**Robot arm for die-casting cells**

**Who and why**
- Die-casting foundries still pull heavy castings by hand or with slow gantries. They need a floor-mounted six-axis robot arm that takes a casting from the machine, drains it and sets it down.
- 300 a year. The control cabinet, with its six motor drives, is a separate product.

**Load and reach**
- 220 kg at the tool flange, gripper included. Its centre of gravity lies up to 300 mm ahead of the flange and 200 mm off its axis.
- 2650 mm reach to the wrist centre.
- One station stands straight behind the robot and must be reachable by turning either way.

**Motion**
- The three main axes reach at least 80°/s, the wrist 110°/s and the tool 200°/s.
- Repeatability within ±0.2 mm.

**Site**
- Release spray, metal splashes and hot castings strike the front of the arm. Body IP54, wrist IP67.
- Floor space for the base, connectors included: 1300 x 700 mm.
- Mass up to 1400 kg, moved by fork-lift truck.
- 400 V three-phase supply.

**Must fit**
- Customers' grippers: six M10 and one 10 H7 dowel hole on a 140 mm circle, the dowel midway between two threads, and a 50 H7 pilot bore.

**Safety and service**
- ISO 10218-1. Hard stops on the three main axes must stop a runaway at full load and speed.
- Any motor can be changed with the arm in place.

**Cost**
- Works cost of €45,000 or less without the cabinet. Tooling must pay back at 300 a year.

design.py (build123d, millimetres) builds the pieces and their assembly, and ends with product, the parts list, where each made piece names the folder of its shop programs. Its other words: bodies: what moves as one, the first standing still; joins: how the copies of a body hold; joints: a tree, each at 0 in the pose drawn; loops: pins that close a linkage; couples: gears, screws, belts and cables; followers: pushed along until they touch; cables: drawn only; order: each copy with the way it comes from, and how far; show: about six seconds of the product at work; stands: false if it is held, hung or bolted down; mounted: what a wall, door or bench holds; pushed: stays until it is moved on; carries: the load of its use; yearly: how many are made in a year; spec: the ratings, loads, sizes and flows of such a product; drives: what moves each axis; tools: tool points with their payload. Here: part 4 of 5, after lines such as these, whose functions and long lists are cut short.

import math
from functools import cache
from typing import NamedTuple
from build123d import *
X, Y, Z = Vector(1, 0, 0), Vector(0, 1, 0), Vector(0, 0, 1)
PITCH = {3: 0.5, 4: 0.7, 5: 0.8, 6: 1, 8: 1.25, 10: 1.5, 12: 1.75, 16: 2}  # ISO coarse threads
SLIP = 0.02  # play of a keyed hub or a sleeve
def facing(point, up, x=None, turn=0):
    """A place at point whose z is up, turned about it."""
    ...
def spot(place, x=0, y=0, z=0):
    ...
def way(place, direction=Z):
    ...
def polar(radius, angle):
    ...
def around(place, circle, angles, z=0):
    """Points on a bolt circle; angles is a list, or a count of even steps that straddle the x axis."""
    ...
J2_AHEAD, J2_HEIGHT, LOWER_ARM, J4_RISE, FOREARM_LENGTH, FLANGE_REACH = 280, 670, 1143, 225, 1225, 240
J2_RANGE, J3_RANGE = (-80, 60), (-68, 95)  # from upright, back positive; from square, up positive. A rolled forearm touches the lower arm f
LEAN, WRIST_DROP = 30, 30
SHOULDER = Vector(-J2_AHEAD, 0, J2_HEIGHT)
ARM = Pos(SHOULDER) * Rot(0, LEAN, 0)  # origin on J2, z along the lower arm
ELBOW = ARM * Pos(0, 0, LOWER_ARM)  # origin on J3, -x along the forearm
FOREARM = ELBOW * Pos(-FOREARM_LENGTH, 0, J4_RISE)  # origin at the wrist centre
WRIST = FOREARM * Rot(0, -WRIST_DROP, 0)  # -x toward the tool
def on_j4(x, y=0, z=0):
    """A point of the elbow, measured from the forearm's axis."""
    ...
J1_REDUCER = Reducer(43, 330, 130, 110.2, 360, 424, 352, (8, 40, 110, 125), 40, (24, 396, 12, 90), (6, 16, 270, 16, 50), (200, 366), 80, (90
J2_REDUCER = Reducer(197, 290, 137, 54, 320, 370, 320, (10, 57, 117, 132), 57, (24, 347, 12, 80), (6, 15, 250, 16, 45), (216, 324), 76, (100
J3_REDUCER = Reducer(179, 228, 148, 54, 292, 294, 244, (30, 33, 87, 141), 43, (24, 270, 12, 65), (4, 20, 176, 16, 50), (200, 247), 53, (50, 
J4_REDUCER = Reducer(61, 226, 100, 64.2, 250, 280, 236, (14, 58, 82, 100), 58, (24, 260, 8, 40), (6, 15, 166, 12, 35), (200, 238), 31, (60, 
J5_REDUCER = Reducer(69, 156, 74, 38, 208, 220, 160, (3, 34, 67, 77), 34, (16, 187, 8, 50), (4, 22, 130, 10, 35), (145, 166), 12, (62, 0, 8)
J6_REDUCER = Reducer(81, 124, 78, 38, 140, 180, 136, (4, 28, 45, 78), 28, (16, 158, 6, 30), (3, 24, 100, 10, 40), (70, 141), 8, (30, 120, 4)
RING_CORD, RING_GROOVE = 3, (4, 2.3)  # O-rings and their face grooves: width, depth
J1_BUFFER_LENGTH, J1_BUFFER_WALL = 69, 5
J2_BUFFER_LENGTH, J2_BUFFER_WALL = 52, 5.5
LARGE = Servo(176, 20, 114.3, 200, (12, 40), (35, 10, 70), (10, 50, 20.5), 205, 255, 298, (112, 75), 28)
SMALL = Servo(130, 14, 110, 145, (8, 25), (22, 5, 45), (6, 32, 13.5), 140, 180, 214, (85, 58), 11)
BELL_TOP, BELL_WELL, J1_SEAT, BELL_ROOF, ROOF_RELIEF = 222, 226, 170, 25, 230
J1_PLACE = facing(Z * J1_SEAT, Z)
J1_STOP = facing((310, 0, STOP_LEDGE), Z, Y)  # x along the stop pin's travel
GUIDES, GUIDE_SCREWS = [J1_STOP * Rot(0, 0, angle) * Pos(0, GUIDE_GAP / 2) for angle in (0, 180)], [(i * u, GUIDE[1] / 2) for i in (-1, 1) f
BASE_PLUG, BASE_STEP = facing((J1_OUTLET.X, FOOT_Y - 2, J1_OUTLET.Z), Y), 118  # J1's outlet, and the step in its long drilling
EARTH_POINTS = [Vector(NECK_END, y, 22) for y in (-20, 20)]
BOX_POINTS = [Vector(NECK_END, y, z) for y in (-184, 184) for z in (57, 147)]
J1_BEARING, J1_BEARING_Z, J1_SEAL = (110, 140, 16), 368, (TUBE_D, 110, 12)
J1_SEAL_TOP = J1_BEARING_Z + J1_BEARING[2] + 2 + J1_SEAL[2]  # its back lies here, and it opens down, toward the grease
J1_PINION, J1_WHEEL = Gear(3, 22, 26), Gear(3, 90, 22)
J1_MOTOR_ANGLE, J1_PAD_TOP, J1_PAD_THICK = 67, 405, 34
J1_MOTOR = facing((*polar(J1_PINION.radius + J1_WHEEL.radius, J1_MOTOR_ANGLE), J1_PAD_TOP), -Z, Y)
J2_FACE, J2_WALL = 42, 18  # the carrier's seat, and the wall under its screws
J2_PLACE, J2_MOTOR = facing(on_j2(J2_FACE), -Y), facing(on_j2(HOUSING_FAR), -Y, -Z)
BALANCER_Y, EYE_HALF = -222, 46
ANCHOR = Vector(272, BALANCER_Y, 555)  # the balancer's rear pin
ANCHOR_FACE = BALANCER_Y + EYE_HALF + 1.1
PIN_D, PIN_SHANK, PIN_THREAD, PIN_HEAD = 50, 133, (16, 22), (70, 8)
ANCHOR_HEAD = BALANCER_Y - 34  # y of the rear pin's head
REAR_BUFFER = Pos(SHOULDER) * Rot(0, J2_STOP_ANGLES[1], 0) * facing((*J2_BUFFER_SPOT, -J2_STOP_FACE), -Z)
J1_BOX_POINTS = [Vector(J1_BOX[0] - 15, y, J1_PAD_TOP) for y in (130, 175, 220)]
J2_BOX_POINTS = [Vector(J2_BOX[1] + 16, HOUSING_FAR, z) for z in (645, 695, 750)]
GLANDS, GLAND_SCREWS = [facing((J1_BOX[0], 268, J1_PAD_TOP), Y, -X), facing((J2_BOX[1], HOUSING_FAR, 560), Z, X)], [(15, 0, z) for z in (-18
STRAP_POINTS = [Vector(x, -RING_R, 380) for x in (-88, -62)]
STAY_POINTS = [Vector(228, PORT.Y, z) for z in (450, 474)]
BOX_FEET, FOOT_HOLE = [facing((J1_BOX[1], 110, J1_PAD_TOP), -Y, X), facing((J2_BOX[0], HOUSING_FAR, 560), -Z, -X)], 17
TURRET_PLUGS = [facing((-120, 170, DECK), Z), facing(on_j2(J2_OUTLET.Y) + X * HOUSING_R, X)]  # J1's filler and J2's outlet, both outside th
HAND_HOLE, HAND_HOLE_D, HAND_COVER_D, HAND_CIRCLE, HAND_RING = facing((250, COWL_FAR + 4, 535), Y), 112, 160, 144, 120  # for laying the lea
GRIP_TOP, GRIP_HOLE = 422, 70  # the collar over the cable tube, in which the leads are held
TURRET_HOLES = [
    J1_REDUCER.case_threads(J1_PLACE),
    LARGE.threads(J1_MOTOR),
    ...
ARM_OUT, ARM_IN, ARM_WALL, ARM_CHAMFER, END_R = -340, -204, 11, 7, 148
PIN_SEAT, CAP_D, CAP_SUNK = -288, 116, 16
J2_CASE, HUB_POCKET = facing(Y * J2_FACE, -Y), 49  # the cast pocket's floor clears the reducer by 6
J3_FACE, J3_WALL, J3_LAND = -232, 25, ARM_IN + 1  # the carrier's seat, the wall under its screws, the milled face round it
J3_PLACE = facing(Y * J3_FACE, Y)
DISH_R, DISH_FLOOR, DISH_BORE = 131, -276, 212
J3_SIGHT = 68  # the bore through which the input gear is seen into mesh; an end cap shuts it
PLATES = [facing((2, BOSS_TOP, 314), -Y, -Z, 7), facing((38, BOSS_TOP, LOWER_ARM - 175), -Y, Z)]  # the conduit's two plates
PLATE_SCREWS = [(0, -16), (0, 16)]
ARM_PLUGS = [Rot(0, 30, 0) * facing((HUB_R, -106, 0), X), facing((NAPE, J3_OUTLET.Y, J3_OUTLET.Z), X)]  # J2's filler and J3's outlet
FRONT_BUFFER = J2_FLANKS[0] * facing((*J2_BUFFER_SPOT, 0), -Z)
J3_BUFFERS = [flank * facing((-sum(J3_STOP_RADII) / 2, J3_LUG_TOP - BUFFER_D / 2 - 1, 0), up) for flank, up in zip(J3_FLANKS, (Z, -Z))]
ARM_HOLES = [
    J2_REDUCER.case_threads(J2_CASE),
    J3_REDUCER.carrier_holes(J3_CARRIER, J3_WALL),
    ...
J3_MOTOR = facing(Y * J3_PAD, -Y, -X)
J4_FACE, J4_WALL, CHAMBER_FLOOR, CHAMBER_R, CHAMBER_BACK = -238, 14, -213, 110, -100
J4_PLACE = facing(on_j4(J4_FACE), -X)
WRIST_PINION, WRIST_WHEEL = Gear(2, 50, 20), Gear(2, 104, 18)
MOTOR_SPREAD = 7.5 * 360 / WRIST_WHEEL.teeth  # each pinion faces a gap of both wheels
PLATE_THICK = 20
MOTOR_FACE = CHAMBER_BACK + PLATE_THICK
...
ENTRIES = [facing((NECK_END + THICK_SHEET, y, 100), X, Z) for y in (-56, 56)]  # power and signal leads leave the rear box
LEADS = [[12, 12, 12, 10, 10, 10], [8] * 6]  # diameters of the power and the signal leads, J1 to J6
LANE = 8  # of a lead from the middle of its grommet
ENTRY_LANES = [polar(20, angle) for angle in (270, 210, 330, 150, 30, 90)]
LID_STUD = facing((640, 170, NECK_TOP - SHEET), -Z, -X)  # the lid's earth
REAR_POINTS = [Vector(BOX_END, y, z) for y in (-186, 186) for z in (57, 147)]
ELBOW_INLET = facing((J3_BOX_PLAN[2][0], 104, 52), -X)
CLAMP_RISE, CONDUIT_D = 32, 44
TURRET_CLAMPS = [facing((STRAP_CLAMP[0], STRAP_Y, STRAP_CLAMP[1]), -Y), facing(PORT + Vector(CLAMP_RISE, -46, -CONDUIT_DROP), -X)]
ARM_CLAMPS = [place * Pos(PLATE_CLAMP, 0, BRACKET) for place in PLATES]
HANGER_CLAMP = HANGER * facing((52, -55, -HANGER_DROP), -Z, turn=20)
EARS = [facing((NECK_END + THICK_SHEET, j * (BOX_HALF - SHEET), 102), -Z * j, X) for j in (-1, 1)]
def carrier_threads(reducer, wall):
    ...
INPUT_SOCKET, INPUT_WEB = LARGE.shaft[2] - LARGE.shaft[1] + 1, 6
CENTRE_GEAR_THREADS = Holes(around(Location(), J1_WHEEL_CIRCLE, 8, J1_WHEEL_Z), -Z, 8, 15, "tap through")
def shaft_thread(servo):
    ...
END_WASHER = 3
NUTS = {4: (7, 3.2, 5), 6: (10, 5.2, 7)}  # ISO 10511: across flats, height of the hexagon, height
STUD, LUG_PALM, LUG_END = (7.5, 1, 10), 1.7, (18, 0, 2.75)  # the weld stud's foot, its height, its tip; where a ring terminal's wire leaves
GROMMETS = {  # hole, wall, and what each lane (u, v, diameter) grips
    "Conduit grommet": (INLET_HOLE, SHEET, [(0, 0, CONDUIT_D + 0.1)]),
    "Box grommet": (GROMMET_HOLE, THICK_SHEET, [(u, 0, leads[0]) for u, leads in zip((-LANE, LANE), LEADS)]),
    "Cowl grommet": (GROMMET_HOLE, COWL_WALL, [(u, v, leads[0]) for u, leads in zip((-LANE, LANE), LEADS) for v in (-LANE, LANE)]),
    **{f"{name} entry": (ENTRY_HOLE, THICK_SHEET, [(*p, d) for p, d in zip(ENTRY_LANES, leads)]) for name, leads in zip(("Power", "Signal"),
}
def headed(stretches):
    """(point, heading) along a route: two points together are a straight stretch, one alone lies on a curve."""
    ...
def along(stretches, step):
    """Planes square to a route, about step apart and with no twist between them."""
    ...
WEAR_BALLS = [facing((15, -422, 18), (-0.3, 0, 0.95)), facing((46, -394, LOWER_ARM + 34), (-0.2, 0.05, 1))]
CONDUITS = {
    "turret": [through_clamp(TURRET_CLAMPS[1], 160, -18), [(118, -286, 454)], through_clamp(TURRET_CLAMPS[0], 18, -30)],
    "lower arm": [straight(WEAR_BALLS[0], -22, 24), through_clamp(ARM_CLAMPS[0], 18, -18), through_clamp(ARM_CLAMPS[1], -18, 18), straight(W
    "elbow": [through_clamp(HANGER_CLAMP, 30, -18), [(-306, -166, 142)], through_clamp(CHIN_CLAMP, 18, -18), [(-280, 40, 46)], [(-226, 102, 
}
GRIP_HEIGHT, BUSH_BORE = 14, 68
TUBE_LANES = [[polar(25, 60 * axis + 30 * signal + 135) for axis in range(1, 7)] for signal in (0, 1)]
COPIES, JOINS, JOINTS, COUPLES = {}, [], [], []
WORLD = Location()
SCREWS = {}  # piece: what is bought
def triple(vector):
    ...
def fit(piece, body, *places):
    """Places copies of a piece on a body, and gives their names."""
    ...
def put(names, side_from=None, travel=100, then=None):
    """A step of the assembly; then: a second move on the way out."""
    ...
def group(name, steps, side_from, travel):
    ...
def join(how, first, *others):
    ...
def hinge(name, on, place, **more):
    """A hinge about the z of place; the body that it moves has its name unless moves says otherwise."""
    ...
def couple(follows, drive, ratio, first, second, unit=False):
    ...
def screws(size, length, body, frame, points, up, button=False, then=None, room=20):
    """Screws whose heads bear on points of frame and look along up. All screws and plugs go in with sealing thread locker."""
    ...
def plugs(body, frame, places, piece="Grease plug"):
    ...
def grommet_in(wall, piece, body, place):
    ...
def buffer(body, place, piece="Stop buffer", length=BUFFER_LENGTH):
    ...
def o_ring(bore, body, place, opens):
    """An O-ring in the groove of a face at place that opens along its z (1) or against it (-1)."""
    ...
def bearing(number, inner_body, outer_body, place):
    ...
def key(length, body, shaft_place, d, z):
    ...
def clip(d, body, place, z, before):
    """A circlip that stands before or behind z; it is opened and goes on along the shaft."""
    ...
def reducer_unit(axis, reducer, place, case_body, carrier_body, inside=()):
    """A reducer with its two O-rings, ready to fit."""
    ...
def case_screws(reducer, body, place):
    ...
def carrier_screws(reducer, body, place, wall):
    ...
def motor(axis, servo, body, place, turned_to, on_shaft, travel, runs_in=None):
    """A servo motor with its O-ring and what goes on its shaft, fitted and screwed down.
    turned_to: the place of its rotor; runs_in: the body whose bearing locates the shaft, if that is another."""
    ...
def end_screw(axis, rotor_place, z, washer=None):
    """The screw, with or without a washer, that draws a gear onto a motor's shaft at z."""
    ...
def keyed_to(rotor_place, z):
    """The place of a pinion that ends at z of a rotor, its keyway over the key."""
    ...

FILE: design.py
def j1_steps():
    hinge("J1", "base", WORLD, moves="turret", range=[-180, 180])
    hinge("J1 centre gear", "turret", WORLD)
    JOINTS.append({"name": "J1 stop", "type": "slide", "on": "base", "moves": "stop pin", "at": triple(J1_STOP.position), "axis": triple(Y), "range": [-STOP_TRAVEL, STOP_TRAVEL]})
    turned_to = Rot(0, 0, J1_MOTOR_ANGLE)
    turret, centre = fit("Turret", "turret", WORLD), fit("J1 centre gear", "J1 centre gear", turned_to)
    wheel = fit("J1 wheel", "J1 centre gear", turned_to * Pos(0, 0, J1_WHEEL_Z))
    seal = fit("Lip seal 90", "turret", facing(Z * J1_SEAL_TOP, -Z))
    inner, outer = bearing(61822, "J1 centre gear", "turret", Pos(0, 0, J1_BEARING_Z))
    join("press", turret, seal)
    join("press", centre, inner)
    unit = [
        *reducer_unit("J1", J1_REDUCER, J1_PLACE, "turret", "base", centre),
        *put(wheel, Z),
        *screws(8, 35, "J1 centre gear", turned_to, around(WORLD, J1_WHEEL_CIRCLE, 8, J1_WHEEL_Z + J1_WHEEL.width), Z),
        *put(inner + outer, Z, 30),  # pressed on by its inner ring, with the anvil in the carrier's bore; the outer ring then slides into the turret
    ]
    aside = [*put(turret), *put(seal, -Z, 200), *group("J1 reducer", unit, -Z, 250), *case_screws(J1_REDUCER, "turret", J1_PLACE)]
    base, tube = fit("Base", "base", WORLD), fit("Cable tube", "base", Pos(0, 0, J1_SEAT - BELL_ROOF))
    bush, grip = fit("Edge bush", "base", Pos(0, 0, J1_SEAT - BELL_ROOF)), fit("Cable grip", "turret", Pos(0, 0, GRIP_TOP))
    join("press", base, tube)
    join("press", tube, bush)
    join("press", turret, grip)
    rotor = facing(J1_MOTOR.position, -Z, turn=-J1_MOTOR_ANGLE - 180 / J1_PINION.teeth)
    reach = J1_PAD_TOP - J1_PINION_Z
    pinion = fit("J1 pinion", "J1 rotor", keyed_to(rotor, reach))
    couple("J1 centre gear", "J1", J1_REDUCER.ratio, centre, ["J1 reducer carrier-1"], True)
    couple("J1 rotor", "J1 centre gear", J1_WHEEL.teeth / J1_PINION.teeth, pinion, wheel)
    return [
        *put(base),
        *put(tube, Z),
        *put(bush, -Z, 30),
        *plugs("base", WORLD, [BASE_PLUG]),
        *group("J1 stop", [*put(fit("Stop pin", "stop pin", J1_STOP)), *(step for place in STOP_BUFFERS for step in buffer("stop pin", J1_STOP * place, "J1 stop buffer", J1_BUFFER_LENGTH))], Z, 100),
        *(step for guide in GUIDES for step in [*put(fit("Stop guide", "base", guide), Z), *screws(12, 35, "base", guide, [seat.floor for seat in GUIDE_CUTS], Z)]),
        *group("turret", aside, Z, 300),
        *carrier_screws(J1_REDUCER, "base", J1_PLACE, BELL_ROOF),
        *motor("J1", LARGE, "turret", J1_MOTOR, rotor, [*put(pinion, -Z), *end_screw("J1", rotor, reach, 44)], 420),
        *plugs("turret", WORLD, TURRET_PLUGS),
        {"put": grip, "path": [triple(Z * (HAND_HOLE.position.Z - GRIP_TOP + 5)), triple(X * HAND_HOLE.position.X), triple(Y * 300)]},
        *o_ring(HAND_RING, "turret", HAND_HOLE, 1),
        *put(fit("Hand hole cover", "turret", HAND_HOLE), Y, 30),
        *screws(6, 12, "turret", HAND_HOLE, around(WORLD, HAND_CIRCLE, 6, THICK_SHEET), Z, True),
        *buffer("turret", REAR_BUFFER, "J2 stop buffer", J2_BUFFER_LENGTH),
        *put(join("glue", fit("Cowl grommet", "turret", COWL_GROMMET), turret), Y, 20),
    ]


def direct_motor(axis, reducer, body, place, output):
    """A large motor whose input gear meshes with the reducer's crankshaft gears."""
    gear = fit(f"{axis} input gear", f"{axis} rotor", place * Pos(0, 0, LARGE.shaft[1]))
    couple(f"{axis} rotor", axis, reducer.ratio, gear, [f"{axis} reducer {output}-1"], True)
    on_shaft = [*put(gear, way(place)), *end_screw(axis, place, LARGE.shaft[1] + INPUT_SOCKET + INPUT_WEB)]
    return motor(axis, LARGE, body, place, place, on_shaft, 250)

def j2_steps():
    hinge("J2", "turret", facing(SHOULDER, Y), moves="lower arm", range=[end - LEAN for end in J2_RANGE])
    unit = [*put(fit("J2 reducer case", "lower arm", ARM * J2_CASE) + fit("J2 reducer carrier", "turret", J2_PLACE))]
    unit += o_ring(J2_REDUCER.rings[0], "turret", J2_PLACE, -1) + o_ring(J2_REDUCER.rings[1], "lower arm", J2_PLACE * Pos(0, 0, J2_REDUCER.steps[2]), 1)
    aside = [*put(fit("Lower arm", "lower arm", ARM)), *buffer("lower arm", ARM * FRONT_BUFFER, "J2 stop buffer", J2_BUFFER_LENGTH)]
    aside += [step for place in J3_BUFFERS for step in buffer("lower arm", ARM * place)]
    aside += [*group("J2 reducer", unit, Y, 200), *case_screws(J2_REDUCER, "lower arm", ARM * J2_CASE), *plugs("lower arm", ARM, ARM_PLUGS)]
    return [*group("lower arm", aside, -Y, 500), *carrier_screws(J2_REDUCER, "turret", J2_PLACE, J2_WALL), *direct_motor("J2", J2_REDUCER, "turret", J2_MOTOR, "case")]


def cartridge(name, on, place, longer=0, turn=0, bevel=None):
    """A cross shaft on two bearings in its sleeve, with a bevel gear or else the J5 input gear on its inner end."""
    hinge(name, on, place)
    prefix, shaft = ("Long " if longer else ""), cross_shaft(longer)
    inward, start = way(place), place * Rot(0, 0, turn) * Pos(0, 0, SHAFT_START)
    housing, spindle = fit(f"{prefix}bearing sleeve".capitalize(), on, place), fit(f"{prefix}cross shaft".capitalize(), name, start)
    pairs = [bearing(6005, name, on, place * Pos(0, 0, z)) for z in (SLEEVE_LIP, inner_bearing_z(longer))]
    join("press", spindle, *(inner for inner, _ in pairs))
    front = shaft.body.length - SHAFT_END
    gear = fit(bevel, name, start * facing(Z * (front + BEVEL_FRONT), -Z)) if bevel else fit("J5 input gear", name, start * Pos(0, 0, front - BEVEL_BACK + BEVEL_FRONT))
    running = [*put(spindle), *put(sum(pairs[0], []), -inward), *put(sum(pairs[1], []), inward), *key(LONG_KEY, name, start, *shaft.keys[0][:2])]
    steps = [
        *put(housing),
        *put(fit("Sleeve shim", on, place * Pos(0, 0, SLEEVE_FLANGE[1] - SHIM)), inward),
        *put(fit(f"O-ring {SLEEVE_RING[0]}", on, place * Pos(0, 0, SLEEVE_RING[1])), inward),
        *group(f"{name} bearings", running, inward, 130),
        *put(fit("Bore circlip 47", on, place * Pos(0, 0, inner_bearing_z(longer) + SHAFT_BEARING[2])), inward, 60),
        *key(LONG_KEY, name, start, *shaft.keys[1][:2]),
        *put(gear, inward),
        *clip(GEAR_SEAT, name, start, front, False),
    ]
    return gear, start, [*group(name, steps, -inward, 170), *screws(5, SLEEVE_SCREW, on, place, around(WORLD, SLEEVE_CIRCLE, 4), -Z)]


def outer_gear(piece, name, start):
    """The gear on a cross shaft's outer end, and its circlip."""
    gear = fit(piece, name, start * Pos(0, 0, SHAFT_END))
    return gear, [*put(gear, -way(start), 40), *clip(GEAR_SEAT, name, start, SHAFT_END, True)]


def gear_train(axis, pivot, head, idlers, cheek):
    """The spur gears from the head shaft to the pivot shaft, under their cover."""
    gear, steps = outer_gear("Train gear", f"{axis} pivot shaft", pivot)
    driver, sense = f"{axis} pivot shaft", 1
    for k, place in enumerate(FOREARM * idler for idler in idlers):
        name, out = f"{axis} idler {k + 1}", way(place)
        hinge(name, "forearm", place * Rot(180, 0, 0))
        pin = fit("Idler pin", "forearm", place * Pos(0, 0, -IDLER_SPIGOT[1]))
        idler = fit("Idler gear", name, place * facing(Z * (TRAIN_GAP + TRAIN.width), -Z, turn=(k + 1) * 180 / TRAIN.teeth))
        inner, outer = bearing(6203, "forearm", name, place * Pos(0, 0, TRAIN_GAP))
        join("press", idler, outer)
        join("press", pin, inner)
        couple(name, driver, -1, idler, gear)
        steps += group(name, [*put(idler), *put(inner + outer, -out, 30), *put(pin, -out, 40)], out, 50)
        steps += put(fit("Washer M8", "forearm", place * Pos(0, 0, IDLER_TOP)), out, 20) + screws(8, 40, "forearm", place, [Z * (IDLER_TOP + 2)], Z, True)
        gear, driver = idler, name
    last, more = outer_gear("Train gear", f"{axis} head shaft", head)
    couple(f"{axis} head shaft", driver, -1, last, gear)
    place = FOREARM * cheek
    return [
        *steps,
        *more,
        *put(fit("Cover gasket", "forearm", place), way(place)),
        *put(fit("Wrist cover", "forearm", place * Pos(0, 0, GASKET_FITTED)), way(place)),
        *screws(6, 25, "forearm", place, [Vector(*p, GASKET_FITTED + COVER_SEAT) for p in COVER_POINTS], Z),
    ]


def wrist_steps():
    """The wrist body with both reducers and the flange; gives its bevel gear too."""
    hinge("J5", "forearm", FOREARM * facing((0, 0, 0), Y), moves="wrist", range=[WRIST_DROP - 125, WRIST_DROP + 125])
    hinge("J6", "wrist", WRIST * facing(X * -FLANGE_REACH, -X), moves="flange", range=[-360, 360])
    body, nose, out = fit("Wrist body", "wrist", WRIST), WRIST * J6_PLACE, way(WRIST, -X)
    inner, outer = bearing(61816, "forearm", "wrist", WRIST * facing(Y * PIVOT_BEARING_Y, Y))
    seal = fit("Lip seal 80", "wrist", WRIST * facing(Y * KNUCKLE_NEAR, Y))
    join("press", body, outer, seal)
    bevel, start, shaft_steps = cartridge("J6 nose shaft", "wrist", WRIST * NOSE_SLEEVE, turn=180 / BEVEL.teeth, bevel="Pivot bevel gear")
    gear, gear_steps = outer_gear("J6 input gear", "J6 nose shaft", start)
    couple("J6 nose shaft", "J6", -J6_REDUCER.ratio, gear, ["J6 reducer carrier-1"], True)
    flange_place = nose * Pos(0, 0, -FLANGE_THICK)
    guard, flange = fit("Guard ring", "wrist", nose), fit("Tool flange", "flange", flange_place)
    face_seal = fit("Face seal", "flange", flange_place * Pos(0, 0, FLANGE.outside[0][1]))
    join("press", flange, face_seal)
    j5_unit = put(fit("J5 reducer case", "wrist", WRIST * J5_PLACE) + fit("J5 reducer carrier", "forearm", FOREARM * J5_PLACE))
    j5_unit += o_ring(J5_REDUCER.rings[0], "forearm", FOREARM * J5_PLACE, -1) + o_ring(J5_REDUCER.rings[1], "wrist", WRIST * J5_PLACE * Pos(0, 0, J5_REDUCER.steps[2]), 1)
    return bevel, [
        *put(body),
        *put(inner + outer, Y, 200),
        *put(seal, -Y, 50),
        *shaft_steps,
        *gear_steps,
        *group("J6 reducer", reducer_unit("J6", J6_REDUCER, nose, "wrist", "flange"), out, 100),
        *case_screws(J6_REDUCER, "wrist", nose),
        *put(guard, out),
        *screws(4, 30, "wrist", nose, [seat.floor for seat in GUARD_CUTS], -Z),
        *group("tool flange", [*put(flange), *put(face_seal, -out, 30), *plugs("flange", flange_place, [FLANGE_PLUG], "Set screw M6x10")], out, 40),
        *carrier_screws(J6_REDUCER, "flange", nose, FLANGE_THICK - KIDNEY[1]),
        *group("J5 reducer", j5_unit, Y, 100),
        *case_screws(J5_REDUCER, "wrist", WRIST * J5_PLACE),
        *plugs("wrist", WRIST, NOSE_PLUGS + KNUCKLE_PLUGS),
    ]


J5_SHAFT_PLACE = FOREARM * facing(X * J5_SHAFT_X, X)
J6_TURN = 180 / TRAIN.teeth - 180 / BEVEL.teeth  # of the J6 shaft, for its mitre gear to stand in mesh
J6_SHAFT_PLACE = FOREARM * facing(X * J6_SHAFT_X, X, -Z, J6_TURN)
J4_GEAR_PLACE = ELBOW * facing(on_j4(0), X)
BACK = way(ELBOW, X)  # from the wrist toward the elbow


def drive_shaft_steps():
    """The J5 tube with the J6 shaft inside it; gives their bevel gears too."""
    hinge("J5 drive shaft", "elbow", J5_SHAFT_PLACE)
    tube, core = fit("J5 drive shaft", "J5 drive shaft", J5_SHAFT_PLACE), fit("J6 drive shaft", "J6 rotor", J6_SHAFT_PLACE)
    inner, outer = bearing(6308, "J5 drive shaft", "forearm", J5_SHAFT_PLACE * Pos(0, 0, FRONT_BEARING_Z))
    needles = fit("Needle bearing 22", "J5 drive shaft", J5_SHAFT_PLACE)
    core_seals = fit("Lip seal 22", "J5 drive shaft", *(J5_SHAFT_PLACE * facing(Z * z, up) for z, up in [(NEEDLE[2] + CORE_SEAL[2], -Z), (J5_SHAFT_LENGTH - CORE_SEAL[2], Z)]))
    join("press", tube, inner, needles, core_seals)
    bevels = [
        fit("J5 bevel wheel", "J5 drive shaft", J5_SHAFT_PLACE * Pos(0, 0, SHAFT_END - BEVEL_FRONT)),
        fit("J6 bevel gear", "J6 rotor", J6_SHAFT_PLACE * Pos(0, 0, J6_BEVEL_Z - BEVEL_FRONT)),
    ]
    inside = [
        *put(core),
        *clip(GEAR_SEAT, "J6 rotor", J6_SHAFT_PLACE, J6_BEVEL_END, False),
        *key(LONG_KEY, "J6 rotor", J6_SHAFT_PLACE, *J6_SHAFT.keys[0][:2]),
        *put(bevels[1], -BACK, 130),
        *clip(GEAR_SEAT, "J6 rotor", J6_SHAFT_PLACE, J6_BEVEL_Z, True),
    ]
    return bevels, [
        *put(tube),
        *put(fit("Shim ring", "J5 drive shaft", J5_SHAFT_PLACE * Pos(0, 0, FRONT_BEARING_Z + FRONT_BEARING[2])), -BACK, 130),
        *put(inner + outer, -BACK, 130),
        *put(core_seals[:1], -BACK, 30),
        *put(core_seals[1:], BACK, 20),
        *put(needles, -BACK, 30),
        *key(SHORT_KEY, "J5 drive shaft", J5_SHAFT_PLACE, *J5_SHAFT.keys[0][:2]),
        *put(bevels[0], -BACK),
        *clip(J5_SEAT_D, "J5 drive shaft", J5_SHAFT_PLACE, SHAFT_END, True),
        *group("J6 drive shaft", inside, -BACK, 900),
    ]


def thrust_steps():
    """The sleeve with the J6 shaft's locating bearing; it goes in from the fork, before the wrist."""
    place, bore = FOREARM * THRUST_PLACE, SPUR_BEARING[1]
    housing, cap = fit("Thrust sleeve", "forearm", place), fit("End cap 40", "forearm", place)
    inner, outer = bearing(6203, "J6 rotor", "forearm", place * Pos(0, 0, THRUST_BEARING_Z))
    join("press", housing, cap)
    aside = [
        *put(housing),
        *put(fit(f"O-ring {THRUST_RING[0]}", "forearm", place * Pos(0, 0, THRUST_RING[1])), BACK),
        *put(inner + outer, -BACK, 40),
        *put(fit(f"Bore circlip {bore}", "forearm", place * Pos(0, 0, THRUST_BEARING_Z - BORE_CLIPS[bore][1])), -BACK, 30),
    ]
    return [
        *put(fit("Shim ring 17", "J6 rotor", place * Pos(0, 0, THRUST_BACK)), -BACK, 60),
        *group("thrust sleeve", aside, -BACK, 60),
        *screws(5, SLEEVE_SCREW, "forearm", place, around(WORLD, THRUST_CIRCLE, 4), -Z),
        *put(fit("End washer 22", "J6 rotor", place * Pos(0, 0, THRUST_BEARING_Z - END_WASHER)), -BACK, 40),
        *screws(6, 12, "J6 rotor", place, [Z * (THRUST_BEARING_Z - END_WASHER)], -Z, True),
        *put(cap, -BACK, 30),
    ]


def forearm_steps():
    hinge("J4", "elbow", FOREARM * facing((0, 0, 0), -X), moves="forearm", range=[-200, 200])
    hinge("J4 centre gear", "elbow", J4_GEAR_PLACE)
    forearm, collar_place = fit("Forearm", "forearm", FOREARM), ELBOW * COLLAR_PLACE
    (j5_wheel, j6_wheel), shafts = drive_shaft_steps()
    collar, centre = fit("Collar", "forearm", collar_place), fit("J4 centre gear", "J4 centre gear", J4_GEAR_PLACE)
    inner, outer = bearing(6008, "J5 drive shaft", "forearm", collar_place * Pos(0, 0, COLLAR_SUNK))
    front_seal = fit("Lip seal 45", "forearm", FOREARM * facing(X * (FRONT_SEAL_X + FRONT_SEAL[2]), -X))
    rear_seal = fit("Lip seal 40", "forearm", collar_place * Pos(0, 0, COLLAR_HEADS))
    join("press", ["J5 drive shaft-1"], inner)
    join("press", forearm, front_seal)
    join("press", collar, rear_seal)
    couple("J4 centre gear", "J4", J4_REDUCER.ratio, centre, ["J4 reducer case-1"], True)
    dowel = fit("Dowel pin", "forearm", collar_place * Pos(*around(WORLD, ROOT_SCREWS[1], [90], COLLAR_SUNK - 11)[0]))
    join("press", forearm, dowel)
    nose_bevel, wrist = wrist_steps()
    j6_pivot, j6_start, j6_pivot_steps = cartridge("J6 pivot shaft", "forearm", FOREARM * SLEEVES[1], bevel="Pivot bevel gear")
    j6_head, j6_head_start, j6_head_steps = cartridge("J6 head shaft", "forearm", FOREARM * SLEEVES[0], turn=180 / TRAIN.teeth, bevel="J6 bevel gear")
    j5_pivot, j5_start, j5_pivot_steps = cartridge("J5 pivot shaft", "forearm", FOREARM * SLEEVES[2])
    j5_head, j5_head_start, j5_head_steps = cartridge("J5 head shaft", "forearm", FOREARM * SLEEVES[3], LONGER, bevel="J5 bevel pinion")
    relieved = fit("Relieved dowel", "forearm", FOREARM * J5_DOWEL_PLACE * facing(Z * J5_DOWEL_SUNK, -Z))
    washers = fit("Washer M10", "forearm", *(FOREARM * facing(p, Y) for p in J5_REDUCER.carrier_points(J5_PLACE, -J5_WALL)))
    join("press", forearm, relieved)
    # Each couple holds with the other axes still. J4 also turns J5 and J6, and J5 turns J6, by a 69th or an 81st of
    # its own angle, which the controller takes off
    couple("J6 pivot shaft", "J6 nose shaft", -1, j6_pivot, nose_bevel)
    couple("J5 pivot shaft", "J5", J5_REDUCER.ratio, j5_pivot, ["J5 reducer case-1"], True)
    steps = [
        *put(forearm),
        *group("drive shafts", shafts, BACK, 650),
        *put(front_seal, BACK, 650),
        *put(fit("Shim ring", "J5 drive shaft", J5_SHAFT_PLACE * Pos(0, 0, REAR_BEARING_Z - SHIM)), BACK, 260),
        *put(dowel, BACK, 30),
        *(step for bore in ROOT_RINGS for step in o_ring(bore, "forearm", FOREARM * ROOT_PLACE, 1)),
        *group("collar", [*put(collar), *put(inner + outer, -BACK, 40), *put(rear_seal, BACK, 40)], BACK, 300),
        *screws(12, 40, "forearm", collar_place, COLLAR_POINTS, Z),
        *group("J4 reducer", reducer_unit("J4", J4_REDUCER, ELBOW * J4_PLACE, "forearm", "elbow", centre), BACK, 260),
        *case_screws(J4_REDUCER, "forearm", ELBOW * J4_PLACE),
        *plugs("forearm", collar_place, [COLLAR_PLUG]),
        *thrust_steps(),
        *group("wrist", wrist, way(FOREARM, -X), 260),
        *j5_pivot_steps,
        *put(relieved, Y, 60),
        *put(washers, Y, 30),
        *carrier_screws(J5_REDUCER, "forearm", FOREARM * J5_PLACE, J5_WALL + J5_WASHER[1]),
        *j6_pivot_steps,
        *j5_head_steps,
        *j6_head_steps,
        *gear_train("J6", j6_start, j6_head_start, IDLERS[:2], CHEEKS[0]),
        *gear_train("J5", j5_start, j5_head_start, IDLERS[2:], CHEEKS[1]),
        *plugs("forearm", FOREARM, [*HEAD_PLUGS, *COVER_PLUGS, TELLTALE]),
    ]
    couple("J5 drive shaft", "J5 head shaft", 1, j5_wheel, j5_head)
    couple("J6 rotor", "J6 head shaft", -1, j6_wheel, j6_head)
    return steps


def wrist_motor(axis, place, spread, wheel, drive):
    rotor = ELBOW * place * Rot(0, 0, -spread)
    nose = keyed_to(rotor, MOTOR_FACE - PINION_NOSE)
    pinion, (inner, outer) = fit(f"{axis} pinion", f"{axis} rotor", nose), bearing(6008, f"{axis} rotor", "elbow", nose)
    join("press", pinion, inner)
    couple(f"{axis} rotor", drive, WRIST_WHEEL.teeth / WRIST_PINION.teeth, pinion, wheel)
    on_shaft = [*group(f"{axis} pinion", [*put(pinion), *put(inner + outer, -BACK, 30)], -BACK, 100), *end_screw(axis, rotor, SMALL.shaft[2] + 1, 28)]
    return motor(axis, SMALL, "elbow", ELBOW * place, rotor, on_shaft, 260)


def j3_steps():
    hinge("J3", "lower arm", ELBOW * facing((0, 0, 0), Y), moves="elbow", range=list(J3_RANGE))
    place, plate = ELBOW * J3_PLACE, ELBOW * MOTOR_PLATE
    housing, forearm = fit("Elbow housing", "elbow", ELBOW), forearm_steps()
    j4_wheel = fit("J4 wheel", "J4 centre gear", J4_GEAR_PLACE * Pos(0, 0, J4_WHEEL_X))
    j5_wheel = fit("J5 wheel", "J5 drive shaft", J5_SHAFT_PLACE * Pos(0, 0, J5_WHEEL_Z))
    dowels = fit("Dowel pin", "elbow", *(plate * Pos(p) for p in in_plate(PLATE_DOWELS, -11)))
    motor_plate, end_cap = fit("Motor plate", "elbow", plate), fit(f"End cap {J3_SIGHT}", "lower arm", place * Pos(0, 0, -J3_WALL))
    join("press", housing, dowels)
    join("glue", housing, motor_plate)  # a liquid gasket under the screwed plate
    join("press", ["Lower arm-1"], end_cap)
    coupling = ELBOW * facing(on_j4(COUPLING_X), X, -Z, J6_TURN)
    set_screw = facing((-GEAR_SEAT / 2 + SLIP / 2 - 10, 0, COUPLING_SCREW.Z), -X)
    on_j6_shaft = [*put(fit("Coupling", "J6 rotor", coupling), -BACK), *plugs("J6 rotor", coupling, [set_screw], "Set screw M6x10")]
    aside = [
        *put(housing),
        *group("forearm", forearm, -BACK, 260),
        *carrier_screws(J4_REDUCER, "elbow", ELBOW * J4_PLACE, J4_WALL),
        *put(j4_wheel, BACK, 150),
        *clip(J4_SEAT_D, "J4 centre gear", J4_GEAR_PLACE, J4_WHEEL_X + WRIST_WHEEL.width, False),
        *key(SHORT_KEY, "J5 drive shaft", J5_SHAFT_PLACE, *J5_SHAFT.keys[1][:2]),
        *put(j5_wheel, BACK, 150),
        *clip(J5_SEAT_D, "J5 drive shaft", J5_SHAFT_PLACE, J5_WHEEL_Z + WRIST_WHEEL.width, False),
        *key(LONG_KEY, "J6 rotor", J6_SHAFT_PLACE, *J6_SHAFT.keys[1][:2]),
        *put(dowels, BACK, 30),
        *put(motor_plate, BACK, 20, way(ELBOW) * 300),
        *screws(8, 25, "elbow", plate, in_plate(PLATE_POINTS, PLATE_THICK - 9), Z),
        *motor("J6", SMALL, "elbow", ELBOW * J6_MOTOR, ELBOW * J6_MOTOR * Rot(0, 0, -J6_TURN), on_j6_shaft, 260, "forearm"),
        *plugs("elbow", ELBOW, ELBOW_PLUGS),
        *wrist_motor("J4", J4_MOTOR, -MOTOR_SPREAD, j4_wheel, "J4 centre gear"),
        *wrist_motor("J5", J5_MOTOR, MOTOR_SPREAD, j5_wheel, "J5 drive shaft"),
        *group("J3 reducer", reducer_unit("J3", J3_REDUCER, place, "elbow", "lower arm"), -Y, 100),
        *case_screws(J3_REDUCER, "elbow", place),
        *direct_motor("J3", J3_REDUCER, "elbow", ELBOW * J3_MOTOR, "carrier"),
    ]
    cap = fit("Elbow cap", "lower arm", ELBOW * facing(Y * (DISH_FLOOR - ELBOW_CAP.outside[0][1]), Y))
    join("glue", ["Lower arm-1"], cap)  # set in with sealant, and prised out by its rim
    return [*group("elbow", aside, Y, 300), *carrier_screws(J3_REDUCER, "lower arm", place, J3_WALL), *put(end_cap, -Y), *put(cap, -Y)]


def balancer_steps():
    hinge("balancer swing", "lower arm", facing(LUG_PIN, Y), moves="balancer barrel")
    JOINTS.append({"name": "balancer stroke", "type": "slide", "on": "balancer barrel", "moves": "balancer rod", "at": triple(LUG_PIN), "axis": triple(way(BALANCER)), "range": list(STROKE)})
    barrel, plunger = fit("Balancer barrel", "balancer barrel", BALANCER), fit("Balancer rod", "balancer rod", BALANCER)
    boot = fit("Balancer boot", "balancer rod", BALANCER)
    join("press", plunger, boot)
    steps = put(barrel + plunger + boot)
    for owner, body, z, web, bearings, seals in zip((barrel, plunger), ("balancer barrel", "balancer rod"), (0, SPAN), EYE_WEBS, EYE_BEARINGS, EYE_SEALS):
        places = [("Needle bearing 50", x, X) for x in bearings[::-1]]
        places += [("Lip seal 50", seals[0] + EYE_SEAL[2], -X), ("Lip seal 50", seals[1], X)]  # both open outward: they keep dirt out and let spent grease by
        for piece, x, up in places:
            steps += put(join("press", fit(piece, body, BALANCER * facing((x, 0, z), up)), owner), Y if x > web[0] else -Y, 90)
    washers = [fit("Thrust washer", "turret", facing((ANCHOR.X, y, ANCHOR.Z), Y)) for y in (ANCHOR_FACE - THRUST_WASHER[1], ANCHOR_HEAD)]
    steps = [*group("balancer", steps, way(BALANCER), 500), *put(washers[0], Z, 90), *put(washers[1], -Y, 40)]
    for body, p, y in [("lower arm", LUG_PIN, PIN_SEAT), ("turret", ANCHOR, ANCHOR_HEAD)]:
        head = facing((p.X, y - PIN_HEAD[1], p.Z), Y, Z)
        steps += put(fit("Balancer pin", body, head), -Y, 220) + put(fit("Grease nipple", body, head * Rot(180, 0, 0)), -Y, 60)
    caps = [
        ("Lug cap", "lower arm", ["Lower arm-1"], LUG_PIN, ARM_OUT + CAP_SUNK, CAP_D),
        ("Eye cap", "balancer rod", plunger, ANCHOR, BALANCER_Y - EYE_HALF - EYE_CAP.outside[0][1], EYE_RECESS),
    ]
    for (piece, body, owner, p, y, bore), z in zip(caps, CAP_RING_Z):
        place = facing((p.X, y, p.Z), Y)
        cap, ring = fit(piece, body, place), fit(f"O-ring {bore - 5}", body, place * Pos(0, 0, z))
        join("press", ring, cap, owner)
        steps += group(piece.lower(), [*put(cap), *put(ring, Y, 30)], -Y, 100)
    return steps


def welded(name, body, frame, sheets, side_from, travel, foot=None):
    """A box whose sheets are welded together; each sheet comes with the side from which it is laid on. foot: its place, and the sheet that bears it."""
    names = [fit(piece, body, frame) for piece, _ in sheets]
    steps = put(names[0]) + [step for name_, (_, laid) in zip(names[1:], sheets[1:]) for step in put(name_, way(frame, laid))]
    join("weld", *names)
    if foot:
        steps += put(join("weld", fit("Box foot", body, foot[0]), [foot[1]]), way(foot[0], X), 30)
    return group(name, steps, way(frame, side_from), travel) + (screws(6, 12, body, foot[0], [(FOOT_HOLE, THICK_SHEET, 0)], Y, True) if foot else [])


def gland_steps(place, grommet):
    plate = fit("Gland plate", "turret", place)
    return [
        *put(plate, way(place, Y), 320),
        *screws(6, 12, "turret", place, [Vector(*p) + Y * THICK_SHEET for p in GLAND_SCREWS], Y, True),
        *grommet_in(plate[0], "Box grommet", "turret", grommet),
    ]


EARTH_LUGS = [*(facing(p + X * THICK_SHEET, X, Z) for p in EARTH_POINTS), LID_STUD * Pos(0, 0, STUD[1])]  # from the power socket; to the lid; on the lid


def sealed(wall, steps):
    """Threads that go right through a wall are shut with sealant."""
    join("glue", wall, *(step["put"] for step in steps))
    return steps

def box_steps():
    tray, strip = fit("Rear box tray", "base", WORLD), fit("Foam strip", "base", WORLD)
    lid, stud = fit("Rear box lid", "base", WORLD), fit("Weld stud", "base", LID_STUD)
    join("glue", tray, strip)
    battery_studs = fit("Weld stud", "base", *(BATTERY * Pos(*p) for p in BATTERY_STUDS))
    join("weld", lid, stud)
    join("weld", tray, battery_studs)
    on_stud = [*put(stud, -Z, 20), *put(fit("Ring terminal", "base", EARTH_LUGS[2]), -Z, 20), *put(fit("Lock nut M6", "base", EARTH_LUGS[2] * Pos(0, 0, LUG_PALM)), -Z, 20)]
    steps = [
        *group("rear box tray", [*put(tray), *put(battery_studs, Z, 200)], X, 100),
        *put(strip, Z, 210),
        *put(fit("Rear box ear", "base", *EARS), Z, 200),
        *screws(8, 20, "base", WORLD, [p + X * (THICK_SHEET + BRACKET) for p in BOX_POINTS], X, then=Z * 200),
        *sealed(tray, screws(6, 12, "base", WORLD, REAR_POINTS, X, True)),
        *grommet_in(tray[0], "Power entry", "base", ENTRIES[0]),
        *grommet_in(tray[0], "Signal entry", "base", ENTRIES[1]),
        *put(fit("Ring terminal", "base", *EARTH_LUGS[:2]), X, 20, Z * 200),
        *screws(6, 12, "base", WORLD, [spot(lug, z=LUG_PALM) for lug in EARTH_LUGS[:2]], X, then=Z * 200),
        *put([name for kind, socket in zip(("Power", "Signal"), SOCKETS) for name in fit(f"{kind} socket gasket", "base", socket)], X, 50),
        *put([name for kind, socket in zip(("Power", "Signal"), SOCKETS) for name in fit(f"{kind} socket", "base", socket * Pos(0, 0, GASKET_FITTED))], X, 50),
        *screws(4, 16, "base", WORLD, [spot(place, z=4 + GASKET_FITTED) for place in SOCKET_FIXINGS], X),
        *put(fit("Lock nut M4", "base", *(place * facing(Z * -THICK_SHEET, -Z) for place in SOCKET_FIXINGS)), -X, 20),
        *sealed(tray, put(fit("Standoff", "base", *(BOARD * Pos(*p) for p in BOARD_HOLES)), Z, 200)),
        *put(fit("Battery board", "base", BOARD * Pos(0, 0, BOARD_RAISE)), Z, 200),
        *screws(3, 6, "base", BOARD, [Vector(*p, BOARD_RAISE + BOARD_THICK) for p in BOARD_HOLES], Z, room=200),
        *put(fit("Battery pack", "base", BATTERY), Z, 200),
        *put(fit("Lock nut M6", "base", *(BATTERY * Pos(*p, BATTERY_FOOT) for p in BATTERY_STUDS)), Z, 200),
        *group("rear box lid", [*put(lid), *on_stud], Z, 210),
        *screws(5, 8, "base", WORLD, LID_POINTS[0], -Y, True),
        *screws(5, 8, "base", WORLD, LID_POINTS[1], Y, True),
        *gland_steps(GLANDS[0], J1_GROMMET),
        *gland_steps(GLANDS[1], J2_GROMMET),
        *welded("J1 box", "turret", WORLD, [("J1 box wall", None), ("J1 box top", -X)], Z, 380, (BOX_FEET[0], "J1 box wall-1")),
        *screws(6, 12, "turret", WORLD, [p + Z * SHEET for p in J1_BOX_POINTS], Z, True),
        *welded("J2 box", "turret", WORLD, [("J2 box back", None), ("J2 box hood", -Y), ("J2 box floor", -Y), ("J2 box front", -X)], Y, 320, (BOX_FEET[1], "J2 box front-1")),
        *screws(6, 12, "turret", WORLD, [p + Y * SHEET for p in J2_BOX_POINTS], Y, True),
        *welded("J3 box", "elbow", ELBOW, [("J3 box floor", None), ("J3 box back", Z), ("J3 box front", Z)], -Z, 230),
        *grommet_in("J3 box front-1", "Conduit grommet", "elbow", ELBOW * ELBOW_INLET),
        *screws(5, 10, "elbow", ELBOW, [p - Z * SHEET for p in J3_BOX_POINTS[0]], -Z, True),
        *screws(5, 10, "elbow", ELBOW, [p + X * SHEET for p in J3_BOX_POINTS[1]], X, True),
        *welded("wrist box", "elbow", ELBOW, [("Wrist box back", None), ("Wrist box hood", -X)], X, 260),
    ]
    join("weld", ["J2 box front-1"], ["J2 box hood-1", "J2 box floor-1"])
    for points, up in zip(HOOD_POINTS, (Y, X)):
        steps += screws(5, 10, "elbow", ELBOW * MOTOR_PLATE, [p + up * SHEET for p in points], up, True)
    return steps


def conduit(piece, body, frame, clamps, side_from, balls=(), **first):
    """A stretch of the conduit with its clamps, laid on and screwed down; first: the way in for the first clamp's screws."""
    names = fit(piece, body, frame) + fit("Conduit clamp", body, *(frame * p for p in clamps)) + fit("Wear ball", body, *(frame * p for p in balls))
    return put(names, way(frame, side_from), 200), [step for p in clamps for step in screws(5, 10, body, frame * p, [Vector(*ear, 4) for ear in CLAMP_EARS], Z, **(first if p is clamps[0] else {}))]


def bracket(piece, body, frame, points, up):
    return [*put(fit(piece, body, frame), way(frame, up), 30), *screws(6, 12, body, frame, [Vector(*p) + up * BRACKET for p in points], up, True)]


def conduit_steps():
    turret = conduit("Turret conduit", "turret", WORLD, TURRET_CLAMPS, -Y)
    arm = conduit("Arm conduit", "lower arm", ARM, ARM_CLAMPS, -Y, WEAR_BALLS)
    elbow = conduit("Elbow conduit", "elbow", ELBOW, [HANGER_CLAMP, CHIN_CLAMP], -X, room=70, then=-Y * 200)
    return [
        *bracket("Turret strap", "turret", WORLD, STRAP_POINTS, -Y),
        *bracket("Turret stay", "turret", WORLD, STAY_POINTS, -Y),
        *turret[0],
        *turret[1],
        *(step for place in PLATES for step in bracket("Conduit plate", "lower arm", ARM * place, PLATE_SCREWS, Z)),
        *arm[0],
        *arm[1],
        *elbow[0],
        *bracket("Elbow hanger", "elbow", ELBOW, HANGER_POINTS, -Y),
        *elbow[1],
    ]


ORDER = j1_steps() + j2_steps() + j3_steps() + balancer_steps() + box_steps() + conduit_steps()

# ---------------------------------------------------------------- cables
def cable(d, *legs, finish="black rubber"):
    """A cable through legs (body, frame, stops); a stop is a point, or a plane that it passes squarely."""
    stops = [(body, frame, stop) for body, frame, points in legs for stop in points]
    route = headed([[spot(frame, *(stop.origin if isinstance(stop, Plane) else stop))] for _, frame, stop in stops])
    through = [[body, triple(p), triple(way(frame, stop.z_dir) if isinstance(stop, Plane) else heading)] for (body, frame, stop), (p, heading) in zip(stops, route)]
    return {"d": d, "finish": finish, "through": through}


def at_socket(servo, place, signal, side_from):
    """The end of a lead that plugs into the side of a motor's angled socket."""
    middle, radius = (servo.signal() - X * 8, 11) if signal else (servo.power() - X * 10, 18)
    return Plane(spot(place, *middle) + side_from * radius, z_dir=-side_from)


def from_base(axis, signal):
    """From its socket, out of the rear box and up its own lane of the tube in J1, where it twists, to the grip."""
    start, (x, y) = spot(SOCKETS[signal], (16, 11)[signal] * (axis - 3.5), 0, SOCKET_BACK), TUBE_LANES[signal][axis - 1]
    entry = [Plane(spot(ENTRIES[signal], *ENTRY_LANES[axis - 1], z), z_dir=-X) for z in (20, -22)]
    under = [(200, 2 * y, 84 - x), Plane((x + 70, y, 76 - x), z_dir=-X), Plane((x, y, 146 - x), z_dir=Z)]
    return ("base", WORLD, [start, start - X * 30, *entry, *under]), ("turret", WORLD, [Plane((x, y, z), z_dir=Z) for z in (GRIP_TOP - GRIP_HEIGHT, GRIP_TOP + 3)])


def turret_lead(axis, signal, outside, rise, motor_place, side_from):
    """The lead of J1 or J2: out of the cowl, and through the grommet of the motor's box."""
    lift, grommet = LANE if signal else -LANE, (J1_GROMMET, J2_GROMMET)[axis - 1]
    port = [Plane(spot(COWL_GROMMET, lift, LANE * (3 - 2 * axis), z), z_dir=Y) for z in (-12, 6)]
    box = [Vector(outside) + Z * lift, *(Plane(spot(grommet, lift, 0, z), z_dir=-way(grommet)) for z in (3, -6))]
    return cable(LEADS[signal][axis - 1], *from_base(axis, signal), ("turret", WORLD, [*port, *box, *rise, at_socket(LARGE, motor_place, signal, side_from)]))


def earth_lead(*legs):
    return cable(3.6, *legs, finish="green plastic")


def at_lug(k):
    return "base", EARTH_LUGS[k], [Vector(LUG_END) + X * 10, LUG_END]


FRAMES = {"turret": WORLD, "lower arm": ARM, "elbow": ELBOW}
RUNS = {link: along(stretches, 50) for link, stretches in CONDUITS.items()}
LOOPS = [  # each free loop: the links at its ends, and the points that it passes
    ("turret", "lower arm", [("turret", (-112, -358, 453)), ("turret", (-253, -437, 503))]),
    ("lower arm", "elbow", [("elbow", (-2, -382, 140)), ("elbow", (-22, -250, 254))]),
]


def loop_legs(points, aside=0):
    return [(link, FRAMES[link], [Vector(point) + Y * aside]) for link, point in points]


def elbow_lead(axis, signal, inside, motor_place, side_from):
    """The lead of one of J3 to J6: through the cowl and the whole conduit to the motor in the elbow's boxes."""
    lane = (0, 0) if (axis, signal) == (3, 0) else polar(12.5, (2 * axis + signal) * 360 / 7)
    runs = [(link, FRAMES[link], [Plane(plane.from_local_coords(lane), z_dir=plane.z_dir) for plane in planes]) for link, planes in RUNS.items()]
    loops = [loop_legs(points, lane[0]) for *_, points in LOOPS]
    cowl_bend = ("turret", WORLD, [Plane((72, lane[1], 478 + lane[0]), z_dir=X), Plane((116, lane[1], 472 + lane[0]), z_dir=X - Z / 5)])
    end = ("elbow", ELBOW, [*inside, at_socket(LARGE if axis == 3 else SMALL, motor_place, signal, side_from)])
    return cable(LEADS[signal][axis - 1], *from_base(axis, signal), cowl_bend, runs[0], *loops[0], runs[1], *loops[1], runs[2], end)


BOARD_TOP, BATTERY_PLUG, ENCODER_PLUG = BOARD_RAISE + BOARD_THICK, (-22, 0), (24, 0)
CABLES = [
    # The conduit's two free loops; their ribs aren't drawn
    *(cable(CONDUIT_D, (a, FRAMES[a], RUNS[a][-1:]), *loop_legs(points), (b, FRAMES[b], RUNS[b][:1]), finish="black plastic") for a, b, points in LOOPS),
    turret_lead(1, 0, (-84, 208, 467), [(34, 264, 476), (62, 260, 524)], J1_MOTOR, -Z),
    turret_lead(1, 1, (-84, 208, 467), [(30, 278, 534), (104, 266, 628), (108, 234, 672)], J1_MOTOR, X),
    turret_lead(2, 0, (-84, 118, 530), [(-213, 179, 552), (-218, 216, 560)], J2_MOTOR, X),
    turret_lead(2, 1, (-84, 118, 530), [(-203, 175, 572), (-206, 290, 592), (-230, 345, 602)], J2_MOTOR, X),
    elbow_lead(3, 0, [(-66, 130, 68), (-86, 196, 84), (-138, 270, 76), (-140, 268, 12)], J3_MOTOR, Y),
    elbow_lead(3, 1, [(-64, 122, 78), (-114, 194, 86), (-116, 236, 88), (-80, 266, 62)], J3_MOTOR, Z),
    elbow_lead(4, 0, [(-58, 118, 76), (-52, 150, 86), (-84, 228, 66), (-52, 266, 58), (10, 256, 70)], J4_MOTOR, -Z),
    elbow_lead(4, 1, [(-72, 134, 60), (-114, 208, 86), (-88, 254, 66), (6, 254, 104), (94, 202, 106)], J4_MOTOR, -Z),
    elbow_lead(5, 0, [(-68, 138, 64), (-80, 222, 100), (-70, 238, 138), (-28, 224, 184), (2, 220, 212)], J5_MOTOR, -Z),
    elbow_lead(5, 1, [(-72, 136, 72), (-98, 242, 82), (-58, 254, 150), (2, 228, 176), (80, 200, 228)], J5_MOTOR, -Z),
    elbow_lead(6, 0, [(-86, 100, 68), (-64, 92, 80), (-34, 80, 102), (26, 52, 142)], J6_MOTOR, Y),
    elbow_lead(6, 1, [(-84, 90, 64), (-38, 74, 92), (-4, 70, 110)], J6_MOTOR, Y),
    *(
        cable(2, ("base", BATTERY, [(32 * i, 0, 16), (44 * i, -8, 20), (30 * i, -32, 30)]), ("base", BOARD, [(BATTERY_PLUG[0], i * 1.25, z) for z in (30, BOARD_TOP)]), finish=f"{colour} plastic")
        for i, colour in [(1, "red"), (-1, "black")]
    ),
    cable(6, ("base", BOARD, [(*ENCODER_PLUG, BOARD_TOP), (*ENCODER_PLUG, 24), (50, -12, 66)]), ("base", SOCKETS[1], [(-36, 0, -50), (-36, 0, SOCKET_BACK)]), finish="grey plastic"),
    earth_lead(("base", SOCKETS[0], [(-50, 0, SOCKET_BACK), (-50, 0, -50)]), ("base", WORLD, [(480, -26, 62), (412, -20, 80)]), at_lug(0)),
    earth_lead(("base", EARTH_LUGS[1], [LUG_END, Vector(LUG_END) + X * 10]), ("base", WORLD, [(412, 10, 100), (470, 10, 160), (520, 120, 172), (570, 166, 186)]), at_lug(2)),
]

# ---------------------------------------------------------------- pieces
YELLOW, WHITE, BLACK, STEEL, DARK = "#f0ac1c paint", "#e6e6e8 paint", "#1c1c1e paint", "steel", "blackened steel"
MADE = {
    ("ductile iron", YELLOW): ["Base", "Turret", "Lower arm", "Elbow housing"],
    ("ductile iron", WHITE): ["Wrist body"],
    ("aluminium A356", WHITE): ["Forearm", "Wrist cover"],
    ("aluminium 7075-T6", WHITE): ["Collar"],
    ("steel C45", WHITE): ["Guard ring"],
    ("steel C45", YELLOW): ["Stop guide"],
    ("mild steel S235", YELLOW): ["Stop buffer", "J1 stop buffer", "J2 stop buffer"],
    ("aluminium 6061-T6", YELLOW): ["Elbow cap", "Motor plate"],
    ("aluminium 6061-T6", BLACK): ["Lug cap", "Eye cap"],
    ("rubber NBR", "black rubber"): ["Cover gasket"],
    ("alloy steel 42CrMo4", DARK): ["Tool flange", "Stop pin"],
    ("alloy steel 42CrMo4", STEEL): ["Cross shaft", "Long cross shaft", "J5 drive shaft"],
    ("hardened shaft steel", STEEL): ["J6 drive shaft"],
    ("steel C45", STEEL): ["Cable tube", "Bearing sleeve", "Long bearing sleeve", "Thrust sleeve", "Coupling", "Idler pin"],
    ("case-hardening steel 16MnCr5", STEEL): ["J1 pinion", "J1 wheel", "J4 pinion", "J4 wheel", "J5 pinion", "J5 wheel", "Train gear", "Idler gear", "Balancer pin"],
    ("steel DC01", YELLOW): [
        "Rear box tray", "Rear box lid", "Box foot", "J1 box wall", "J1 box top", "J2 box back", "J2 box hood", "J2 box front", "J2 box floor",
        "J3 box floor", "J3 box back", "J3 box front", "Wrist box back", "Wrist box hood", "Hand hole cover", "Gland plate",
    ],
    ("steel DC01", STEEL): ["Sleeve shim"],
    ("structural steel S355", YELLOW): ["Rear box ear"],
    ("structural steel S355", BLACK): ["Turret strap", "Turret stay", "Conduit plate", "Elbow hanger"],
    ("FR4", "green plastic"): ["Battery board"],
}
PIECES = {name: {"folder": name.lower().replace(" ", "_"), "material": material, "finish": finish} for (material, finish), names in MADE.items() for name in names}


def thread(d, start, end, male=False):
    return {"male": male, "d": d, "pitch": PITCH[d], "from": triple(start), "to": triple(end)}


def threads(holes):
    return [thread(holes.d, p, p + holes.into * holes.depth) for p in holes.points]


def buy(name, sold_as, grams, finish=STEEL, material="steel", **more):
    PIECES[name] = {"bought": sold_as, "finish": finish, "material": material, "grams": round(grams, 1), **more}


REDUCERS = {  # each with the wall under its carrier's screws, its paint, and the grams of its input gear
    "J1": (J1_REDUCER, BELL_ROOF, YELLOW, 3600),
    "J2": (J2_REDUCER, J2_WALL, YELLOW, 1150),
    "J3": (J3_REDUCER, J3_WALL, YELLOW, 1300),
    "J4": (J4_REDUCER, J4_WALL, WHITE, 1850),
    "J5": (J5_REDUCER, J5_WALL + J5_WASHER[1], WHITE, 175),
    "J6": (J6_REDUCER, FLANGE_THICK - KIDNEY[1], WHITE, 75),
}
DUTIES = {"J3": "4700 N m at 15 rpm and 5900 at 7, with main bearings", "J4": "with taper roller main bearings for 8000 N m of tilting (16000 in an emergency stop)"}
for axis, (reducer, wall, paint, gear) in REDUCERS.items():
    sold_as, grams = f"cycloidal reducer {reducer.ratio}:1, case {reducer.flange}, {DUTIES.get(axis, 'with main bearings')} and seal", 1000 * reducer.kilograms - gear
    buy(f"{axis} reducer case", sold_as, 0.36 * grams, paint)
    buy(f"{axis} reducer carrier", sold_as, 0.64 * grams, threads=threads(carrier_threads(reducer, wall)))
    buy(f"{axis} centre gear" if axis in ("J1", "J4") else f"{axis} input gear", sold_as, gear)
PIECES["J1 centre gear"]["threads"], PIECES["J6 reducer case"]["threads"] = threads(CENTRE_GEAR_THREADS), threads(GUARD_THREADS)
for size, servo, rating in [("Large", LARGE, "6 kW 38 N m, to 3500 rpm, holding 72 N m,"), ("Small", SMALL, "3 kW 14 N m, holding 20 N m,")]:
    sold_as, grams = f"AC servo motor 400 V {rating} IP67 with shaft seal, 24 V brake, thermistor and absolute encoder", 1000 * servo.kilograms
    buy(f"{size} motor stator", sold_as, 0.58 * grams, BLACK)
    buy(f"{size} motor brake", sold_as, 0.15 * grams, BLACK)
    buy(f"{size} motor encoder", sold_as, 0.02 * grams, "red plastic", "PBT-GF30")
    buy(f"{size} motor rotor", sold_as, 0.25 * grams, threads=threads(shaft_thread(servo)))
for name, shafts in [("Pivot bevel gear", "22 and 22, wrist"), ("J6 bevel gear", "22 and 22"), ("J5 bevel wheel", "35 and 22"), ("J5 bevel pinion", "35 and 22")]:
    buy(name, f"lapped pair of spiral mitre gears, 1:1, module 3, bores {shafts}", 420)
BEARINGS = {61822: (J1_BEARING, 600), 61816: (PIVOT_BEARING, 150), 6308: (FRONT_BEARING, 630), 6008: (REAR_BEARING, 190), 6005: (SHAFT_BEARING, 80), 6203: (SPUR_BEARING, 65)}
for number, (_, grams) in BEARINGS.items():
    for ring, share in [("inner", 0.35), ("outer", 0.65)]:
        buy(f"Bearing {number} {ring}", f"deep groove ball bearing {number}{'-2RS' * (number < 10000)}{' C3' * (number in (61816, 6008))}", share * grams)
GAS_CYLINDER, DRESS_PACK = "nitrogen gas cylinder 50 x 200, 195 bar, with eyes and boot", "dress pack: corrugated conduit NW36 with its holders and protectors"
buy("Balancer barrel", GAS_CYLINDER, 11000, BLACK)
buy("Balancer rod", GAS_CYLINDER, 9800, BLACK)
buy("Balancer boot", GAS_CYLINDER, 220, "black rubber", "rubber CR")
buy("Needle bearing 22", "drawn cup needle bearing HK2212", 18)
buy("Needle bearing 50", "needle roller bearing NK 50/25", 160)
buy("Lip seal 50", "sealing ring G 50 x 62 x 5 NBR", 11, "black rubber", "rubber NBR")
buy("Thrust washer", "hardened thrust washer AS 5070", 14)
buy("Grease nipple", "flush grease nipple DIN 3405 A M6", 2, threads=[thread(6, Z * 0, Z * -6, True)])
buy("Lip seal 90", "shaft seal DIN 3760 90 x 110 x 12 FKM", 60, "black rubber", "rubber FKM")
buy("Lip seal 80", "shaft seal DIN 3760 80 x 100 x 10 FKM", 45, "black rubber", "rubber FKM")
buy("Lip seal 45", "shaft seal DIN 3760 45 x 100 x 10 FKM", 85, "black rubber", "rubber FKM")
buy("Lip seal 40", "shaft seal DIN 3760 40 x 62 x 7 FKM", 20, "black rubber", "rubber FKM")
buy("Lip seal 22", "sealing ring G 22 x 28 x 4 FKM", 2, "black rubber", "rubber FKM")
buy("Face seal", "V-ring face seal 124 FKM", 70, "black rubber", "rubber FKM")
for d in BORE_CLIPS:
    buy(f"Bore circlip {d}", f"internal circlip DIN 472 {d}", d * d / 320, DARK, "spring steel", flexible=True)
for d in CLIPS:
    buy(f"Circlip {d}", f"external circlip DIN 471 {d}", d * d / 300, DARK, "spring steel", flexible=True)
for length in (SHORT_KEY, LONG_KEY):
    buy(f"Key 6x6x{length}", f"parallel key DIN 6885 A 6 x 6 x {length}", 0.26 * length)
for d, bore in [(22, 6.4), (28, 8.4), (44, 8.4)]:
    buy(f"End washer {d}", f"shaft end washer {d} x {bore} x 3", d * d / 58, DARK)
buy("Washer M8", "large washer ISO 7093 M8", 6)
buy("Shim ring", "shim ring DIN 988 40 x 50 x 0.5", 3)
buy("Shim ring 17", "shim ring DIN 988 17 x 24 x 0.5", 0.9)
buy("Washer M10", "hardened washer ISO 7089 M10, 300 HV", 3.6)
buy("Relieved dowel", "hardened diamond locating pin 12 x 40 with extraction thread", 28)
buy("End cap 68", "end cap VK 68 x 7, rubber over steel", 28, "black rubber", "rubber NBR")
buy("End cap 40", "end cap VK 40 x 7, rubber over steel", 11, "black rubber", "rubber NBR")
buy("Cable grip", "split rubber strain-relief grommet 70, 12-way", 60, "black rubber", "rubber EPDM")
buy("Edge bush", "push-in cable protection bush for a bore of 74", 20, "black plastic", "PA6")
buy("Foam strip", "self-adhesive EPDM foam strip 3 x 3", 4, "black rubber", "foam")
buy("Weld stud", "weld stud ISO 13918 PT M6 x 10", 3, threads=[thread(6, Z * STUD[1], Z * STUD[2], True)])
buy("Ring terminal", "bare ring terminal 6 mm2, M6", 2.1, "tin", "copper, tinned")
buy("Power socket", "heavy-duty panel socket size 24 B, 500 V, male modules: 3 x 3-pole 40 A, 2 x 6-pole 16 A, 12-pole 10 A, and earth", 360, "grey paint", "aluminium A380")
buy("Signal socket", "heavy-duty panel socket size 16 B, screened, female insert 72-pole 10 A 250 V", 270, "grey paint", "aluminium A380")
buy("Power socket gasket", "flange gasket for a size 24 B panel socket", 3, "black rubber", "rubber NBR")
buy("Signal socket gasket", "flange gasket for a size 16 B panel socket", 2.5, "black rubber", "rubber NBR")
buy("Standoff", "hexagon standoff M3 x 10, male and female", 2, "brass", "brass C360", threads=[thread(3, Z * 0, Z * -THICK_SHEET, True), thread(3, Z * BOARD_RAISE, Z * 3)])
buy("Battery pack", "lithium thionyl chloride encoder battery 3.6 V 7.2 Ah with fuse, in holder", 75, "blue plastic", "ABS")
for name, (hole, wall, lanes) in GROMMETS.items():
    buy(name, f"split rubber grommet {hole} for a wall of {wall}, {len(lanes)}-way", hole * hole * (wall + 6) / 1500, "black rubber", "rubber EPDM")
for name, grams in [("Turret conduit", 165), ("Arm conduit", 400), ("Elbow conduit", 220), ("Conduit clamp", 45), ("Wear ball", 60)]:
    buy(name, DRESS_PACK, grams, "black plastic", "PA6")
PIECES |= {name: {"bought": sold_as} for name, sold_as in SCREWS.items()}
PIECES |= {name: {"bought": f"ORING {name.split()[1]}x{RING_CORD}"} for name in COPIES if name.startswith("O-ring")}
PIECES |= {"Grease plug": {"bought": "ISO4026 M10x10"}, "Set screw M6x10": {"bought": "ISO4026 M6x10"}, "Dowel pin": {"bought": "ISO2338 8x24"}}
PIECES |= {f"Lock nut M{size}": {"bought": f"ISO10511 M{size}"} for size in NUTS}
PIECES["Balancer pin"]["threads"] = [thread(PIN_THREAD[0], Z * (PIN.length - PIN_THREAD[1] + 3.5), Z * PIN.length, True), *threads(PIN_HOLES[1])]
for name, pin in [("Lower arm", ARM_HOLES[3]), ("Turret", TURRET_HOLES[5])]:
    PIECES[name]["threads"] = threads(pin)

BODIES = {"base": []}
for copies in COPIES.values():
    for name, body, _ in copies:
        BODIES.setdefault(body, []).append(name)

# N m rated, N m at peak, degrees a second: the motor through its gearing at 83%, or less where the reducer bears less.
# A reducer's rating is the mean over a cycle, and its peak is for moments. Standing in their worst poses with the load 300 ahead
# of the flange, J2 and J3 hold 7.1 and 5.44 kN m, which is 36 and 30 of their motors' 38 N m; J3 raises it slowly with 37.
# J4's main bearing then bears 4.1 kN m of its 8, about 5.5 in ordinary moves, and 9 of its 16 at J3's peak.
DRIVES = {"J1": (4000, 10000, 102), "J2": (6200, 15500, 91), "J3": (5600, 11700, 111), "J4": (1400, 3500, 141), "J5": (1400, 3500, 125), "J6": (750, 1900, 222)}
